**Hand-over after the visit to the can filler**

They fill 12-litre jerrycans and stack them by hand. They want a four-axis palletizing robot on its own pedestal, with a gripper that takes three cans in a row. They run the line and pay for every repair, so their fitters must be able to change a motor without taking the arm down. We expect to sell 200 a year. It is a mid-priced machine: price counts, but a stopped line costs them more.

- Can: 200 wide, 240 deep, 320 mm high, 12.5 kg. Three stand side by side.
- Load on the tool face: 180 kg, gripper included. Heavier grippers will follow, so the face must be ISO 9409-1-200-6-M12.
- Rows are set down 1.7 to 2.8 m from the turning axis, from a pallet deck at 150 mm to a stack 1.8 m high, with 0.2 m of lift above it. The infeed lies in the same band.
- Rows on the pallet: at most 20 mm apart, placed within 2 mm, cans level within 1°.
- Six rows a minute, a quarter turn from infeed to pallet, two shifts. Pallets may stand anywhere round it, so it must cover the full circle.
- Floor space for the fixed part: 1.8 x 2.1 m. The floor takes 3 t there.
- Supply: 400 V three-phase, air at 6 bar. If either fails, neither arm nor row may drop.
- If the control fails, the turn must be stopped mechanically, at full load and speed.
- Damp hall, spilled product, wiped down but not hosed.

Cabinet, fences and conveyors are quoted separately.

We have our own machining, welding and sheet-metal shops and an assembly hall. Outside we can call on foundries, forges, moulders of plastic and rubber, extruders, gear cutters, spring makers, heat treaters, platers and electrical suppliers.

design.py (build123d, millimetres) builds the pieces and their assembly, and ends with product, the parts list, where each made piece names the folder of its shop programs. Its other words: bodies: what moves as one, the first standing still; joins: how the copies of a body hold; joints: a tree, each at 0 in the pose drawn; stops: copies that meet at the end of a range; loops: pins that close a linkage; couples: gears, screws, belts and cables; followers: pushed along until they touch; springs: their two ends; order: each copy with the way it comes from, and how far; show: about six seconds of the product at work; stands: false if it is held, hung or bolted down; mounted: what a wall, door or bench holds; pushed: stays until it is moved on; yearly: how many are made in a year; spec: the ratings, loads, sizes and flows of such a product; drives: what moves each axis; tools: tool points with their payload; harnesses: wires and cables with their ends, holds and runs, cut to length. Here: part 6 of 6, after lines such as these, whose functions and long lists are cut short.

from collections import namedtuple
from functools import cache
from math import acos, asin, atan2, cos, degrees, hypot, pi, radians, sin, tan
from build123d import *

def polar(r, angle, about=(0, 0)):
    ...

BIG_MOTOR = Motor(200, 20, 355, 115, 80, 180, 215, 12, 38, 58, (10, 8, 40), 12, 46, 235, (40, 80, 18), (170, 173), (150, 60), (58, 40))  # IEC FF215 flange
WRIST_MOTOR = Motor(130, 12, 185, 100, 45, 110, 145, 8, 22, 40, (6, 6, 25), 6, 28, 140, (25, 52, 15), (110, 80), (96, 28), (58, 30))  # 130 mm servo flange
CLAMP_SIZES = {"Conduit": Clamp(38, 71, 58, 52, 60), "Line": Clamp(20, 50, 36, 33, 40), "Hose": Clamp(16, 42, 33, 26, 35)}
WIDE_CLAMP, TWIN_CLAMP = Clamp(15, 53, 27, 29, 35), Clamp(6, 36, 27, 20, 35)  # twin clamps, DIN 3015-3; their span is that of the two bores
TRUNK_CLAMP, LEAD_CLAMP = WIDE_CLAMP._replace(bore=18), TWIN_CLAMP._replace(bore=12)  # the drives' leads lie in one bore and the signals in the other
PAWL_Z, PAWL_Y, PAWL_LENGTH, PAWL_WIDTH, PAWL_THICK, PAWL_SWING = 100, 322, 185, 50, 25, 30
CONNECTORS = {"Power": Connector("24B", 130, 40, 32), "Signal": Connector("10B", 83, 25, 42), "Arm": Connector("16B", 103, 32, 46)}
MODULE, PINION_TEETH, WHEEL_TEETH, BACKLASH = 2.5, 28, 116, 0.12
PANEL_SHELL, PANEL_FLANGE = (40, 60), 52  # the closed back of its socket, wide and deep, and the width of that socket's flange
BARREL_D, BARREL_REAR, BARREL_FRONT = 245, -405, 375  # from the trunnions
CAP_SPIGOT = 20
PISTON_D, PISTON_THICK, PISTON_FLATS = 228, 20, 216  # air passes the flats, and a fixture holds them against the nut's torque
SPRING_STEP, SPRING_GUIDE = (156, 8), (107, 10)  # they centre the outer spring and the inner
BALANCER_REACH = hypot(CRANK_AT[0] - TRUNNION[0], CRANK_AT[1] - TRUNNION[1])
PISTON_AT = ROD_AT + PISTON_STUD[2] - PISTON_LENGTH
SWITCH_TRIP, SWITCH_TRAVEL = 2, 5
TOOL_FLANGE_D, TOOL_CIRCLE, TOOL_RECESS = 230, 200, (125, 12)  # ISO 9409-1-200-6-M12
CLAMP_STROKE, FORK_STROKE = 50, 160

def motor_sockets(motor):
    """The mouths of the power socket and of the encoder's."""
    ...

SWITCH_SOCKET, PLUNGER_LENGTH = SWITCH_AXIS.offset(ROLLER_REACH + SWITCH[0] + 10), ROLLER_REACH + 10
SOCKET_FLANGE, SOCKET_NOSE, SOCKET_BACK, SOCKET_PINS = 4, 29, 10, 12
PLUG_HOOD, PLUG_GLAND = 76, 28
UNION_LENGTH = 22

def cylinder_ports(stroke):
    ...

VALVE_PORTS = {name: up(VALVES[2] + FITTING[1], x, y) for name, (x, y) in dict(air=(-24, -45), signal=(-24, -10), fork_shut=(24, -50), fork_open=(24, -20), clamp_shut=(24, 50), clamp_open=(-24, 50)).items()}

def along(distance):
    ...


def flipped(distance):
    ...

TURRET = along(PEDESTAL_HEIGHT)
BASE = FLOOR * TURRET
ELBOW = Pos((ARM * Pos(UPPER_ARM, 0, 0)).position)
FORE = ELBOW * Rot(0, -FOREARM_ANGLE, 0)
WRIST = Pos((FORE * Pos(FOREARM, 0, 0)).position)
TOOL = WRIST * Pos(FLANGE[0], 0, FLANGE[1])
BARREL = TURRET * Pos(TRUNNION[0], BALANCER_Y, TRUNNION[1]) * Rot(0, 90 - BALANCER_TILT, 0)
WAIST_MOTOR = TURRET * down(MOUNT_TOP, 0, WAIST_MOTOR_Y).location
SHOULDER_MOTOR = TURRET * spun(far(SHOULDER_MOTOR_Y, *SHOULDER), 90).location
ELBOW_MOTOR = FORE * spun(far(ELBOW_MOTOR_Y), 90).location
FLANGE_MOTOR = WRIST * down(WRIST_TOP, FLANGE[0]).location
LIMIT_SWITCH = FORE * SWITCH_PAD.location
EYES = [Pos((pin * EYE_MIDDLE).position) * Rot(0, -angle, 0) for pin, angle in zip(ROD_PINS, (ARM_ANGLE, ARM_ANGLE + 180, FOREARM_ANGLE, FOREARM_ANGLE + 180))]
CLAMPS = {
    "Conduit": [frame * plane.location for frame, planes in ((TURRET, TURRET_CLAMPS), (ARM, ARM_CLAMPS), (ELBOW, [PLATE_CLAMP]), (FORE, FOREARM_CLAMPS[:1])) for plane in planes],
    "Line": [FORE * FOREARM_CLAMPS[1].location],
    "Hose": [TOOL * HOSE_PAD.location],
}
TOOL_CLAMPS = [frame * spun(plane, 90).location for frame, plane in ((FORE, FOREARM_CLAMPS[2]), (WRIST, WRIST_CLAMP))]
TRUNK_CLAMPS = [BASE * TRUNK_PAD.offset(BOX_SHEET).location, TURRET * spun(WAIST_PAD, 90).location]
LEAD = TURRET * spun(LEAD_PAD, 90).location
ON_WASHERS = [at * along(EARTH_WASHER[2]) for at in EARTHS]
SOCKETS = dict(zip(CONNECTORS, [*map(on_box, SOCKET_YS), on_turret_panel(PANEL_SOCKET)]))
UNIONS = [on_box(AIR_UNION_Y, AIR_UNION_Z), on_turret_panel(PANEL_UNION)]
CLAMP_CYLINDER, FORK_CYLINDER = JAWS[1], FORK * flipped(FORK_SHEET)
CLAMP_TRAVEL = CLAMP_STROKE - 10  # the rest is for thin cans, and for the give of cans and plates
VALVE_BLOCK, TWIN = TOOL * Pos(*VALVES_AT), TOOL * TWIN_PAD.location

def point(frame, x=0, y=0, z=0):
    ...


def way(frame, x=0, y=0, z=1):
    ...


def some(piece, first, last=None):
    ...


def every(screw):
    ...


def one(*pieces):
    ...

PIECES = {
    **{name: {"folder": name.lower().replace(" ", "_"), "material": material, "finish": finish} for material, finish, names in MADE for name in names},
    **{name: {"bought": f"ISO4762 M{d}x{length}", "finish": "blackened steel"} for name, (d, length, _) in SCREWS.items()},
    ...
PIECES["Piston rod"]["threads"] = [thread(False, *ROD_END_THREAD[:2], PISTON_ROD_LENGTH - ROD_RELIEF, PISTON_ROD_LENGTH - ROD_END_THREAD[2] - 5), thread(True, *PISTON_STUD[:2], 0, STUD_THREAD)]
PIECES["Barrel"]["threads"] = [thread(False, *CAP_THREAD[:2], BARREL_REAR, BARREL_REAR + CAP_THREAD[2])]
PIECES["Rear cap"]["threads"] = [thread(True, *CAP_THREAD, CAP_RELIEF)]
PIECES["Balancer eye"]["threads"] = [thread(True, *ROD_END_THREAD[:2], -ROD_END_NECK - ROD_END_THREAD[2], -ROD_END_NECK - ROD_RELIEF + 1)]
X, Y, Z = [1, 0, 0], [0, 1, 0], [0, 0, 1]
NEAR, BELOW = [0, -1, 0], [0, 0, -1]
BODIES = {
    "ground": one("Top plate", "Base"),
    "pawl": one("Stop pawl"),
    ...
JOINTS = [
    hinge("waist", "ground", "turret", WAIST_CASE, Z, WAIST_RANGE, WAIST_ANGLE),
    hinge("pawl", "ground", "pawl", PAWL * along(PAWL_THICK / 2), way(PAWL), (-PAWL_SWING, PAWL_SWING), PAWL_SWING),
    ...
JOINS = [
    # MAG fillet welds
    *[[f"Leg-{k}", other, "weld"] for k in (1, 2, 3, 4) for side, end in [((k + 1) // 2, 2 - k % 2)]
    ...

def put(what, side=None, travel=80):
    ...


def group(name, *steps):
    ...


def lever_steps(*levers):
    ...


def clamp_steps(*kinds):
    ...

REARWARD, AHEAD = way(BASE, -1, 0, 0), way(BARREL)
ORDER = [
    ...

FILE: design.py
    *clamp_steps("Conduit", "Line", "Hose")[2:], {"put": ["Arm plug-1"], "path": [[-16, 0, 0], [0, 0, 60], [150, 0, 0], [0, 400, 0]]}, *lever_steps(5, 6),
    put(some("Spare clamp", 1, 4), NEAR), put(every("Spare clamp screw"), NEAR),
    group("lid", put("Box lid-1"), put("Lid gasket-1", BELOW)), put("@lid", Z), put(some("Earth lock washer", 11, 20), Z), put(some("Lid screw", 1, 10), Z),
    put(one("Power plug", "Signal plug"), REARWARD), *lever_steps(1, 2, 3, 4),
    # the load
    *[step for k in (1, 2, 3) for step in (group(f"can {k}", put(f"Jerrycan-{k}"), put(f"Can cap-{k}", Z)), put(f"@can {k}", X, 700))],
]


def drive(joint, by, rated, peak, speed, brake=True):
    return {"joint": joint, "by": by, "rated": rated, "peak": peak, "speed": speed, "brake": brake}


def geared(follows, joint, ratio, name):
    return {"follows": follows, "drive": joint, "ratio": ratio, "between": one(f"{name} reducer input", f"{name} reducer carrier"), "unit": True}


# ---------------------------------------------------------------- wiring
# Rails, all from the cabinet, whose safety relay takes the torque off the drives and drops the brakes when a stop button opens:
#   400 V three-phase from drives 1 to 3, 18 A each (54 A for seconds): the 40 A modules of the power socket, 4 mm2 cores, M40 plugs
#   400 V three-phase from drive 4, 4 A (12 A for seconds): a 16 A module, 0.75 mm2 cores, M23 plug
#   earth: a core to each motor, and 4 mm2 wires to screws on base, turret, forearm and wrist; serrated washers bond box, lid and panel
#   24 V from each drive's brake output, 1.2 A at most: a pair to each motor's plug
#   5 V from each drive's encoder input, 0.15 A: five pins of the signal socket an axis, for supply, data pair and screen, which is unbroken to the encoder
#   3.6 V from the board's lithium cell, behind a 100 mA fuse and diodes, 60 uA an encoder: a pair from J1 to J4 to each encoder, which keeps the turn counts
#   5 V from the I/O board, 2 mA: signal socket, J5, the board's lamp
#   24 V from the I/O board, 0.3 A: signal socket, tool cable, the valve terminal's four coils and three pressure switches; without it both spools stay where they are
#   24 V from the safety relay, 30 mA in each of two channels: signal socket, limit cable, the two contacts of the forearm's limit switch
#   air, 6 bar: bulkhead unions, 8 mm hose, valve terminal set to 4 bar, 6 mm hoses to both ends of each cylinder
# Three harnesses part at the turret's panel and on the forearm. The first twists 360 degrees a metre in the waist, more than a jacketed motor cable bears.
# Its motor cores therefore lie loose in a screened sleeve: tinned copper braid under a closed PUR skin, on a drain wire for each drive, which carries the screen from cabinet to motor.
# Every signal in it has a screened cable of 5.7 mm at most, and these run as a bundle of their own, in the other bore of each clamp.
# The board's lamp is seen with the lid off: while it shines, the cell can be changed without losing the counts.
def end(copy, by, frame, **more):
    return {"on": copy, "by": by, "at": point(frame), "out": way(frame), **more}


def held(kind, k):
    frame = CLAMPS[kind][k - 1]
    return {"by": f"{kind} clamp-{k}", "at": point(frame, z=CLAMP_SIZES[kind].height / 2), "along": way(frame, 0, 1, 0)}


def in_twin(copy, frame, size, side):
    return {"by": copy, "at": point(frame, 0, side * size.span / 2, size.height / 2), "along": way(frame, 1, 0, 0)}


def holds(**kinds):
    return {hold: held(kind, k) for kind, names in kinds.items() for k, hold in enumerate(names, 1)}


def parted(hold, copy, frame, size, side):
    """A twin clamp's bore for the drives' leads, on this side, and its bore for the signals."""
    return {f"{hold} power": in_twin(copy, frame, size, side), f"{hold} signal": in_twin(copy, frame, size, -side)}


def wrist_holds(side):
    return {hold: in_twin(f"Tool clamp-{k}", TOOL_CLAMPS[k - 1], WIDE_CLAMP, side) for k, hold in enumerate(("tip", "wrist"), 1)}


def socket_end(name, wall, depth=SOCKET_BACK, **contacts):
    return end(wall, f"heavy-duty {CONNECTORS[name].poles}", SOCKETS[name] * flipped(-depth), drawn=f"{name} socket-1", **contacts)


def earth_end(k, out):
    return {"on": f"Earth screw-{k}", "by": "ring M6", "at": point(ON_WASHERS[k - 1]), "out": out, "row": way(ON_WASHERS[k - 1])}


def inline_ends(sense, other):
    """The tool's plug pair and hose coupler, between the forearm's last two clamps."""
    return {name: {"body": "forearm", "by": by, "at": point(FORE, *at), "out": way(FORE, sense, 0, 0), "mates": f"{other}.{name}"} for name, (by, at) in INLINE.items()}


def motor_ends(k, copy, frame, motor, plug, leaves, **more):
    power, encoder = (frame * mouth.location for mouth in motor_sockets(motor))
    return {
        f"motor{k}": end(copy, f"{plug} 8", power, exit=way(frame, *leaves[0]), keyed=f"coding ring {k}", **more),
        f"encoder{k}": end(copy, "M17 7", encoder, exit=way(frame, *leaves[1]), keyed=f"coding ring {k}", **more)}


Core = namedtuple("Core", "net colour mm2 amps")


def motor_cores(k):
    mm2, amps = (4, 18) if k < 4 else (0.75, 4)
    phases = [Core(f"M{k} {phase}", colour, mm2, amps) for phase, colour in zip("UVW", ("brown", "black", "grey"))]
    return [*phases, Core("PE", "green-yellow", mm2, 0), Core(f"M{k} BRAKE+", "red", 0.75, 1.2), Core(f"M{k} BRAKE-", "blue", 0.75, 1.2), Core(f"M{k} SCREEN", "bare", 0.75, 0)]


def encoder_cores(k, mm2=0.25):
    lines = (("5V", "red", 0.15), ("0V", "black", 0.15), ("SD+", "blue", 0.02), ("SD-", "violet", 0.02), ("SCREEN", "bare", 0))
    return [*[Core(f"E{k} {net}", colour, mm2, amps) for net, colour, amps in lines], Core(f"BAT{k}", "brown", mm2, 0.001), Core("GND", "white", mm2, 0.001)]


def loose(cores, start, first, finish, last=1):
    """Single cores between two ends, from these pins on."""
    return [[core.net, f"{start}.{first + k}", f"{finish}.{last + k}", f"{core.mm2} mm2 PTFE flex {core.colour}", core.amps] for k, core in enumerate(cores)]


def cable(kind, d, cores, start, first, finish, last=1):
    return {"kind": kind, "d": d, "from": start, "to": finish,
            "cores": [[core.net, str(first + k), str(last + k), core.colour + f" {core.mm2} mm2" * (core.mm2 != cores[0].mm2), core.amps] for k, core in enumerate(cores)]}


def air_hose(start, finish):
    return {"kind": "red PU hose 8x5", "d": 8, "from": start, "to": finish}


def cylinder_hose(port, colour, cylinder, mouth, *via, bore=None):
    """via: lengths, holds, and points from the tool face; bore: its side of the twin clamp."""
    return {
        "name": f"Hose {port.replace('_', ' ')}", "after": every("Fork screw")[-1],
        "ends": {"valve": end("Valve block-1", "fitting", VALVE_BLOCK * VALVE_PORTS[port].location), "cylinder": end(cylinder, "fitting", mouth)},
        "holds": {"twin": in_twin("Twin clamp-1", TWIN, TWIN_CLAMP, bore)} if bore else {},
        "runs": [["valve", *[point(TOOL, *at) if isinstance(at, tuple) else at for at in via], "cylinder"]],
        "cables": [{"kind": f"{colour} PU hose 6x4", "d": 6, "from": "valve", "to": "cylinder"}]}


LINK_CORES = [Core(net, colour, 0.25, 0.002) for net, colour in (("+5V", "red"), ("GND", "black"), ("CELL_SENSE", "orange"))]
TOOL_CORES = [Core(net, colour, 0.14, amps) for net, colour, amps in (
    ("+24V", "brown", 0.1), ("0V", "blue", 0.3), ("CLAMP_SHUT", "white", 0.1), ("CLAMP_OPEN", "green", 0.1), ("FORK_SHUT", "pink", 0.1), ("FORK_OPEN", "yellow", 0.1),
    ("AIR_OK", "black", 0.01), ("CLAMPED", "grey", 0.01), ("FORKED", "red", 0.01))]
EARTH_CORE = [Core("PE", "green-yellow", 4, 0)]
LIMIT_CORES = [*[Core(f"LIMIT {net}", colour, 0.14, 0.03) for net, colour in (("11", "brown"), ("12", "white"), ("21", "blue"), ("22", "black"))], Core("LIMIT SCREEN", "bare", 0.14, 0)]
TOOL_CABLE, THIN_CABLE = ("red 9x0.14 robot cable", 5.7), ("black 4x0.14 screened robot cable, twisted pairs and drain", 4.4)
ENCODER_CABLE, SCREENED_TOOL_CABLE = ("black 6x0.14 screened robot cable, twisted pairs and drain", 5), ("black 9x0.14 screened robot cable with drain", 5.7)
SCREEN = "orange screened sleeve"
# The first pin of each circuit in the base's two sockets, and in the turret's.
POWER_PINS, SIGNAL_PINS = {1: 1, 2: 8, 3: 15, 4: 22, "earth": 29}, {1: 1, 2: 6, 3: 11, 4: 16, "tool": 21, "link": 31, "limit": 34}
ARM_PINS = {"motor3": 1, "motor4": 8, "earth": 15, "encoder3": 17, "encoder4": 24, "tool": 31, "limit": 41}
BASE_ENDS = {name: ("arm", ARM_PINS[name]) if name in ARM_PINS else (name, 1) for k in (1, 2, 3, 4) for name in (f"motor{k}", f"encoder{k}")}
INLINE = {"tool": ("M12 12", (870, -115, -20)), "coupler": ("fitting", (870, -110, -40))}
CLAMP_PORTS = [CLAMP_CYLINDER * port.location for port in cylinder_ports(CLAMP_STROKE)]
FORK_PORTS = [FORK_CYLINDER * port.location for port in cylinder_ports(FORK_STROKE)]
CONDUIT = "white conduit 29"
TOOL_COIL = [point(TOOL, x, -150 - 10 * k, z) for k in range(8) for x, z in [polar(75, 90 * k - 90, (110, 215))]]  # a coiled lead for a whole turn each way, laid as a plain one with slack
HARNESSES = [
    {"name": "Base", "after": "Lead clamp screw-1",
     "ends": {
         "power": socket_end("Power", "Box tray-1", amps=40, mm2=6),
         "signal": socket_end("Signal", "Box tray-1", amps=10, mm2=2.5),
         "arm": socket_end("Arm", "Connector panel-1", PANEL_SHELL[1] + PLUG_GLAND, amps=40, mm2=6, fitted_in_place=True),
         **{name: end(f"Air union-{k}", "fitting", UNIONS[k - 1] * flipped(-UNION_LENGTH)) for k, name in enumerate(("air", "arm air"), 1)},
         "base earth": earth_end(1, way(BASE, -0.4, -1, 0)), "turret earth": earth_end(2, Y),
         **{f"board{k}": {"board": "Battery board-1", "ref": f"J{k}", "keyed": "numbered sleeves; the four outlets are alike"} for k in (1, 2, 3, 4)},
         "link": {"board": "Battery board-1", "ref": "J5"},
         "fan": {"by": "strip", "at": point(BASE, -520, 200, 120), "along": way(BASE, 0, -1, 0)},  # the encoder cables' jackets end here, and their battery pairs go to the board
         **motor_ends(1, "Servo motor-1", WAIST_MOTOR, BIG_MOTOR, "M40", [(0, 0, 1), (0, 1, 1)], after="Motor screw-4"),
         **motor_ends(2, "Servo motor-2", SHOULDER_MOTOR, BIG_MOTOR, "M40", [(0, 1, 0), (0, 1, 0)], after="Motor screw-8")},
     "holds": {
         **parted("box", "Trunk clamp-1", TRUNK_CLAMPS[0], TRUNK_CLAMP, -1), **parted("waist", "Trunk clamp-2", TRUNK_CLAMPS[1], TRUNK_CLAMP, 1),
         **parted("leads", "Lead clamp-1", LEAD, LEAD_CLAMP, -1)},
     "runs": [
         {"via": ["power", 375, point(BASE, -535, -240, 105), point(BASE, -545, -90, 70), "box power"], "cover": SCREEN},
         ["power", 195, "base earth"],
         {"via": ["box power", 950, point(BASE, -130, -15, 55), point(BASE, 0, -15, 170), "waist power"], "cover": SCREEN},
         {"via": ["waist power", 395, point(TURRET, 45, -30, 690), point(TURRET, 100, -40, 620), point(TURRET, 110, -50, 520), "leads power"], "cover": SCREEN},
         {"via": ["leads power", 385, point(TURRET, 225, -190, 550), "motor1"], "cover": SCREEN},
         {"via": ["leads power", 500, point(TURRET, 290, -260, 455), "motor2"], "cover": SCREEN},
         ["waist power", 210, point(TURRET, -35, 20, 690), point(TURRET, -55, 65, 660), "turret earth"],
         {"via": ["waist power", 500, point(TURRET, 55, 0, 700), point(TURRET, 170, 60, 650), point(TURRET, 255, 110, 590), "arm"], "cover": SCREEN},
         ["air", 535, point(BASE, -490, -290, 170), point(BASE, -520, -100, 150), point(BASE, -535, 0, 90), "box signal"],
         {"via": ["signal", 135, "link"], "cover": "twisted"},
         {"via": ["signal", 135, "fan"], "cover": "ties"},
         *[{"via": [f"board{k}", length, "fan"], "cover": "twisted"} for k, length in enumerate((95, 100, 105, 110), 1)],
         {"via": ["fan", 265, point(BASE, -530, 45, 70), "box signal"], "cover": "ties"},
         {"via": ["box signal", 970, point(BASE, -130, 15, 55), point(BASE, 0, 15, 170), "waist signal"], "cover": "braid"},
         {"via": ["waist signal", 390, point(TURRET, 40, 5, 680), point(TURRET, 80, -15, 620), point(TURRET, 85, -50, 520), "leads signal"], "cover": "braid"},
         ["leads signal", 620, point(TURRET, 205, -235, 560), point(TURRET, 140, -270, 800), "encoder1"],
         ["leads signal", 620, point(TURRET, 280, -290, 490), point(TURRET, 410, -450, 660), "encoder2"],
         {"via": ["waist signal", 450, point(TURRET, 45, 45, 685), point(TURRET, 160, 75, 610), point(TURRET, 235, 105, 560), "arm"], "cover": "braid"},
         ["waist signal", 435, point(TURRET, 45, 30, 680), point(TURRET, 130, 50, 570), point(TURRET, 165, 120, 500), "arm air"]],
     "wires": [
         *[wire for k in (1, 2, 3, 4) for wire in loose(motor_cores(k), "power", POWER_PINS[k], *BASE_ENDS[f"motor{k}"])],
         *loose(EARTH_CORE, "power", POWER_PINS["earth"], "base earth"), *loose(EARTH_CORE, "power", POWER_PINS["earth"] + 1, "turret earth"),
         *loose(2 * EARTH_CORE, "power", POWER_PINS["earth"] + 2, "arm", ARM_PINS["earth"]), *loose(LINK_CORES, "signal", SIGNAL_PINS["link"], "link"),
         *[wire for k in (1, 2, 3, 4) for cores, pin in [(encoder_cores(k, 0.14), 7 * k - 6)]
           for wire in loose(cores[:5], "signal", SIGNAL_PINS[k], "fan", pin) + loose(cores[5:], f"board{k}", 1, "fan", pin + 5)]],
     "cables": [
         *[cable(*ENCODER_CABLE, encoder_cores(k, 0.14), "fan", 7 * k - 6, *BASE_ENDS[f"encoder{k}"]) for k in (1, 2, 3, 4)],
         cable(*SCREENED_TOOL_CABLE, [*TOOL_CORES, Core("TOOL SCREEN", "bare", 0.14, 0)], "signal", SIGNAL_PINS["tool"], "arm", ARM_PINS["tool"]),
         cable(*THIN_CABLE, LIMIT_CORES, "signal", SIGNAL_PINS["limit"], "arm", ARM_PINS["limit"]), air_hose("air", "arm air")]},

    {"name": "Arm", "after": "Arm plug-1",
     "ends": {
         "plug": end("Arm socket-1", f"heavy-duty {CONNECTORS['Arm'].poles}", SOCKETS["Arm"] * along(SOCKET_NOSE + PLUG_HOOD + PLUG_GLAND), drawn="Arm plug-1", amps=40, mm2=6),
         "air": end("Air union-2", "fitting", UNIONS[1] * along(UNION_LENGTH)),
         "forearm earth": earth_end(3, way(FORE, -0.5, 0, 1)), "wrist earth": earth_end(4, way(WRIST, 0.6, 0, -1)),
         **motor_ends(3, "Servo motor-3", ELBOW_MOTOR, BIG_MOTOR, "M40", [(0, -1, 0), (0, -1, 0)]),
         **motor_ends(4, "Wrist motor-1", FLANGE_MOTOR, WRIST_MOTOR, "M23", [(0, 1, 0), (0, 1, 0)]),
         "limit": end("Limit switch-1", "M12 5", LIMIT_SWITCH * SWITCH_SOCKET.location), **inline_ends(-1, "Tool")},
     "holds": {**holds(Conduit=["deck", "cheek", "arm root", "arm", "plate", "elbow"], Line=["forearm"]), **wrist_holds(-1)},
     "runs": [
         {"via": ["plug", 148, "deck"], "cover": "braid"},
         ["air", 280, point(TURRET, -70, 150, 510), "deck"],
         {"via": ["deck", 755, point(TURRET, -470, 272, 500), "cheek", 1020, point(TURRET, 300, 400, 580), "arm root", 560, "arm",
                  1025, point(ELBOW, -150, 430, -100), point(ELBOW, 10, 440, 230), "plate",
                  880, point(ELBOW, 130, -60, 300), point(ELBOW, 170, -310, 250), point(ELBOW, 120, -260, 190), "elbow"], "cover": CONDUIT},
         {"via": ["elbow", 730, point(FORE, 450, -135, 20), "forearm", 275, "tip", 430, "wrist"], "cover": "grey braid"},
         ["elbow", 685, point(FORE, 230, -220, 30), point(FORE, 200, -330, -160), "motor3"],
         ["elbow", 675, point(FORE, 200, -260, 60), point(FORE, 160, -470, -70), "encoder3"],
         ["elbow", 165, "forearm earth"],
         ["forearm", 108, "tool"], ["forearm", 155, "coupler"], ["forearm", 325, point(FORE, 860, -95, -75), "limit"],
         ["wrist", 150, point(WRIST, 190, -125, -160), "wrist earth"],
         ["wrist", 395, point(WRIST, 280, -150, -130), point(WRIST, 350, -130, -30), "motor4"],
         ["wrist", 410, point(WRIST, 260, -160, -110), point(WRIST, 300, -130, 30), "encoder4"]],
     "wires": [*loose(EARTH_CORE, "plug", ARM_PINS["earth"], "forearm earth"), *loose(EARTH_CORE, "plug", ARM_PINS["earth"] + 1, "wrist earth")],
     "cables": [
         *[cable(f"{kind}+2x0.75 screened robot cable", d, motor_cores(k), "plug", ARM_PINS[f"motor{k}"], f"motor{k}") for k, kind, d in ((3, "orange 4x4", 12.8), (4, "red 4x0.75", 8.5))],
         *[cable(f"{colour} 6x0.25 screened robot cable, twisted pairs and drain", 6.1, encoder_cores(k), "plug", ARM_PINS[f"encoder{k}"], f"encoder{k}") for k, colour in ((3, "black"), (4, "red"))],
         cable(*TOOL_CABLE, TOOL_CORES, "plug", ARM_PINS["tool"], "tool"), cable(*THIN_CABLE, LIMIT_CORES, "plug", ARM_PINS["limit"], "limit"), air_hose("air", "coupler")]},
    {"name": "Tool", "after": "Arm plug-1",
     "ends": {
         **inline_ends(1, "Arm"),
         "valves": end("Valve block-1", "M12 12", VALVE_BLOCK * VALVE_PORTS["signal"].location, exit=way(TOOL, -1, -1, 0)),
         "inlet": end("Valve block-1", "fitting", VALVE_BLOCK * VALVE_PORTS["air"].location)},
     "holds": {**holds(Hose=["frame"]), **wrist_holds(1)},
     "runs": [
         ["tool", 94, "tip"], ["coupler", 140, "tip"],
         {"via": ["tip", 480, point(WRIST, -60, -175, -40), "wrist"], "cover": "grey braid"},
         {"via": ["wrist", 1500, *TOOL_COIL, point(TOOL, 60, -260, 70), point(TOOL, -90, -270, 30), "frame"], "cover": "red braid"},
         ["frame", 405, point(TOOL, -190, -40, 50), point(TOOL, -260, 70, 140), "inlet"],
         ["frame", 435, point(TOOL, -200, -40, 50), point(TOOL, -320, 70, 110), "valves"]],
     "cables": [cable(*TOOL_CABLE, TOOL_CORES, "tool", 1, "valves"), air_hose("coupler", "inlet")]},
    cylinder_hose("clamp_shut", "red", "Clamp cylinder-1", CLAMP_PORTS[0], 565, (-225, 270, 135), (-210, 315, 20), (-190, 250, -110), (-130, 160, -130)),
    cylinder_hose("clamp_open", "blue", "Clamp cylinder-1", CLAMP_PORTS[1], 535, (-280, 275, 140), (-260, 335, 20), (-180, 310, -115)),
    cylinder_hose("fork_shut", "red", "Fork cylinder-1", FORK_PORTS[0], 700, (-225, 80, 140), (-170, -60, 50), (-155, -200, 16), "twin", 570, (-110, -560, -55), (-125, -460, -125), (-120, -250, -130), bore=-1),
    cylinder_hose("fork_open", "blue", "Fork cylinder-1", FORK_PORTS[1], 745, (-235, 100, 158), (-185, -60, 60), (-170, -200, 16), "twin", 390, (-135, -570, -30), (-150, -540, -110), (-110, -445, -130), bore=1),
]


product = {
    "name": "Four-axis palletizing robot with pedestal and jerrycan gripper",
    "yearly": 200,
    "pieces": PIECES,
    "bodies": BODIES,
    "joins": JOINS,
    "joints": JOINTS,
    "loops": [
        {"between": ["rear rod", "plate"], "at": point(EYES[1]), "axis": NEAR},
        {"between": ["front rod", "wrist"], "at": point(EYES[3]), "axis": NEAR},
        {"between": ["piston", "upper arm"], "at": point(BARREL, z=BALANCER_REACH), "axis": NEAR},
    ],
    "couples": [
        geared("centre gear", "waist", -37.34, "Waist"),
        {"follows": "waist rotor", "drive": "centre gear", "ratio": -WHEEL_TEETH / PINION_TEETH, "between": one("Waist pinion", "Centre gear")},
        geared("shoulder rotor", "shoulder", 203.52, "Shoulder"),
        geared("elbow rotor", "elbow", -192.75, "Elbow"),
        geared("flange rotor", "flange", 81, "Wrist"),
    ],
    # Motor torque x ratio x 0.8, or the reducer's rating if that is less. The waist could give 12,200 N m, but its drive is set to 6,500 to spare the upper arm.
    # 180 kg, gripper included, asks 3,100 N m of the elbow and 9,000 of the shoulder, where the balancer leaves 4,200 at most.
    # The cylinders pull at 4 bar, less a tenth for friction; check valves keep them shut if the air fails.
    "drives": [
        drive("waist", ["Servo motor-1", "Servo shaft-1"], 4300, 6500, 120),
        drive("shoulder", ["Servo motor-2", "Servo shaft-2"], 5700, 16600, 100),
        drive("elbow", ["Servo motor-3", "Servo shaft-3"], 4900, 12200, 110),
        drive("flange", one("Wrist motor", "Wrist motor shaft"), 460, 1380, 280),
        drive("clamp", one("Clamp cylinder", "Clamp cylinder rod"), 1000, 1000, 200, brake=False),
        drive("fork", one("Fork cylinder rod", "Fork cylinder"), 1000, 1000, 400, brake=False),
    ],
    "followers": [
        {"joint": "pawl", "between": one("Stop pawl", "Turret"), "pushed": True},
        {"joint": "limit switch", "between": one("Switch plunger", "Wrist"), "toward": -1},
    ],
    "stops": [
        *[{"joint": "pawl", "at": end, "between": ["Stop pawl-1", f"Waist buffer-{k}"]} for k, end in enumerate((0, -2 * PAWL_SWING), 1)],
        *[{"joint": "limit switch", "at": end, "between": one("Limit switch", "Switch plunger")} for end in (0, SWITCH_TRAVEL)],
        {"joint": "clamp", "at": 0, "between": ["Liner-1", "Jerrycan-2"]},
        {"joint": "clamp", "at": CLAMP_TRAVEL, "between": one("Clamp cylinder", "Clamp cylinder rod")},
        *[{"joint": "fork", "at": end, "between": one("Fork cylinder", "Fork cylinder rod")} for end in (0, FORK_STROKE)],
    ],
    "springs": [
        {"copy": copy, "from": ["piston", point(BARREL, z=PISTON_AT + PISTON_THICK + step)], "to": ["barrel", point(BARREL, z=BARREL_FRONT - CAP_SPIGOT - step)]}
        for copy, step in (("Outer spring-1", 0), ("Inner spring-1", SPRING_STEP[1]))],
    "tools": [{"on": "Tool flange-1", "at": point(TOOL), "payload_kg": 180}],
    "order": ORDER,
    "harnesses": HARNESSES,
    "show": [
        {"move": {"shoulder": 23, "elbow": 9}, "seconds": 1.2},
        {"move": {"waist": -60, "flange": 90}, "seconds": 1.6},
        {"move": {"shoulder": -35, "elbow": 26.3}, "seconds": 2},
        {"move": {"fork": FORK_STROKE}, "seconds": 0.7},
        {"move": {"clamp": CLAMP_TRAVEL}, "seconds": 0.5},
    ],
    "stands": False,
    "mounted": some("Foot plate", 1, 2),
    "spec": {
        "grams": 2_170_000,
        "volts": 400,
        "mates": [["Tool flange-1", f"PCD {TOOL_CIRCLE}"]],
        "loads": [{"on": "Tool flange-1", "newtons": 1770, "way": BELOW, "at": point(TOOL)}],
    },
}
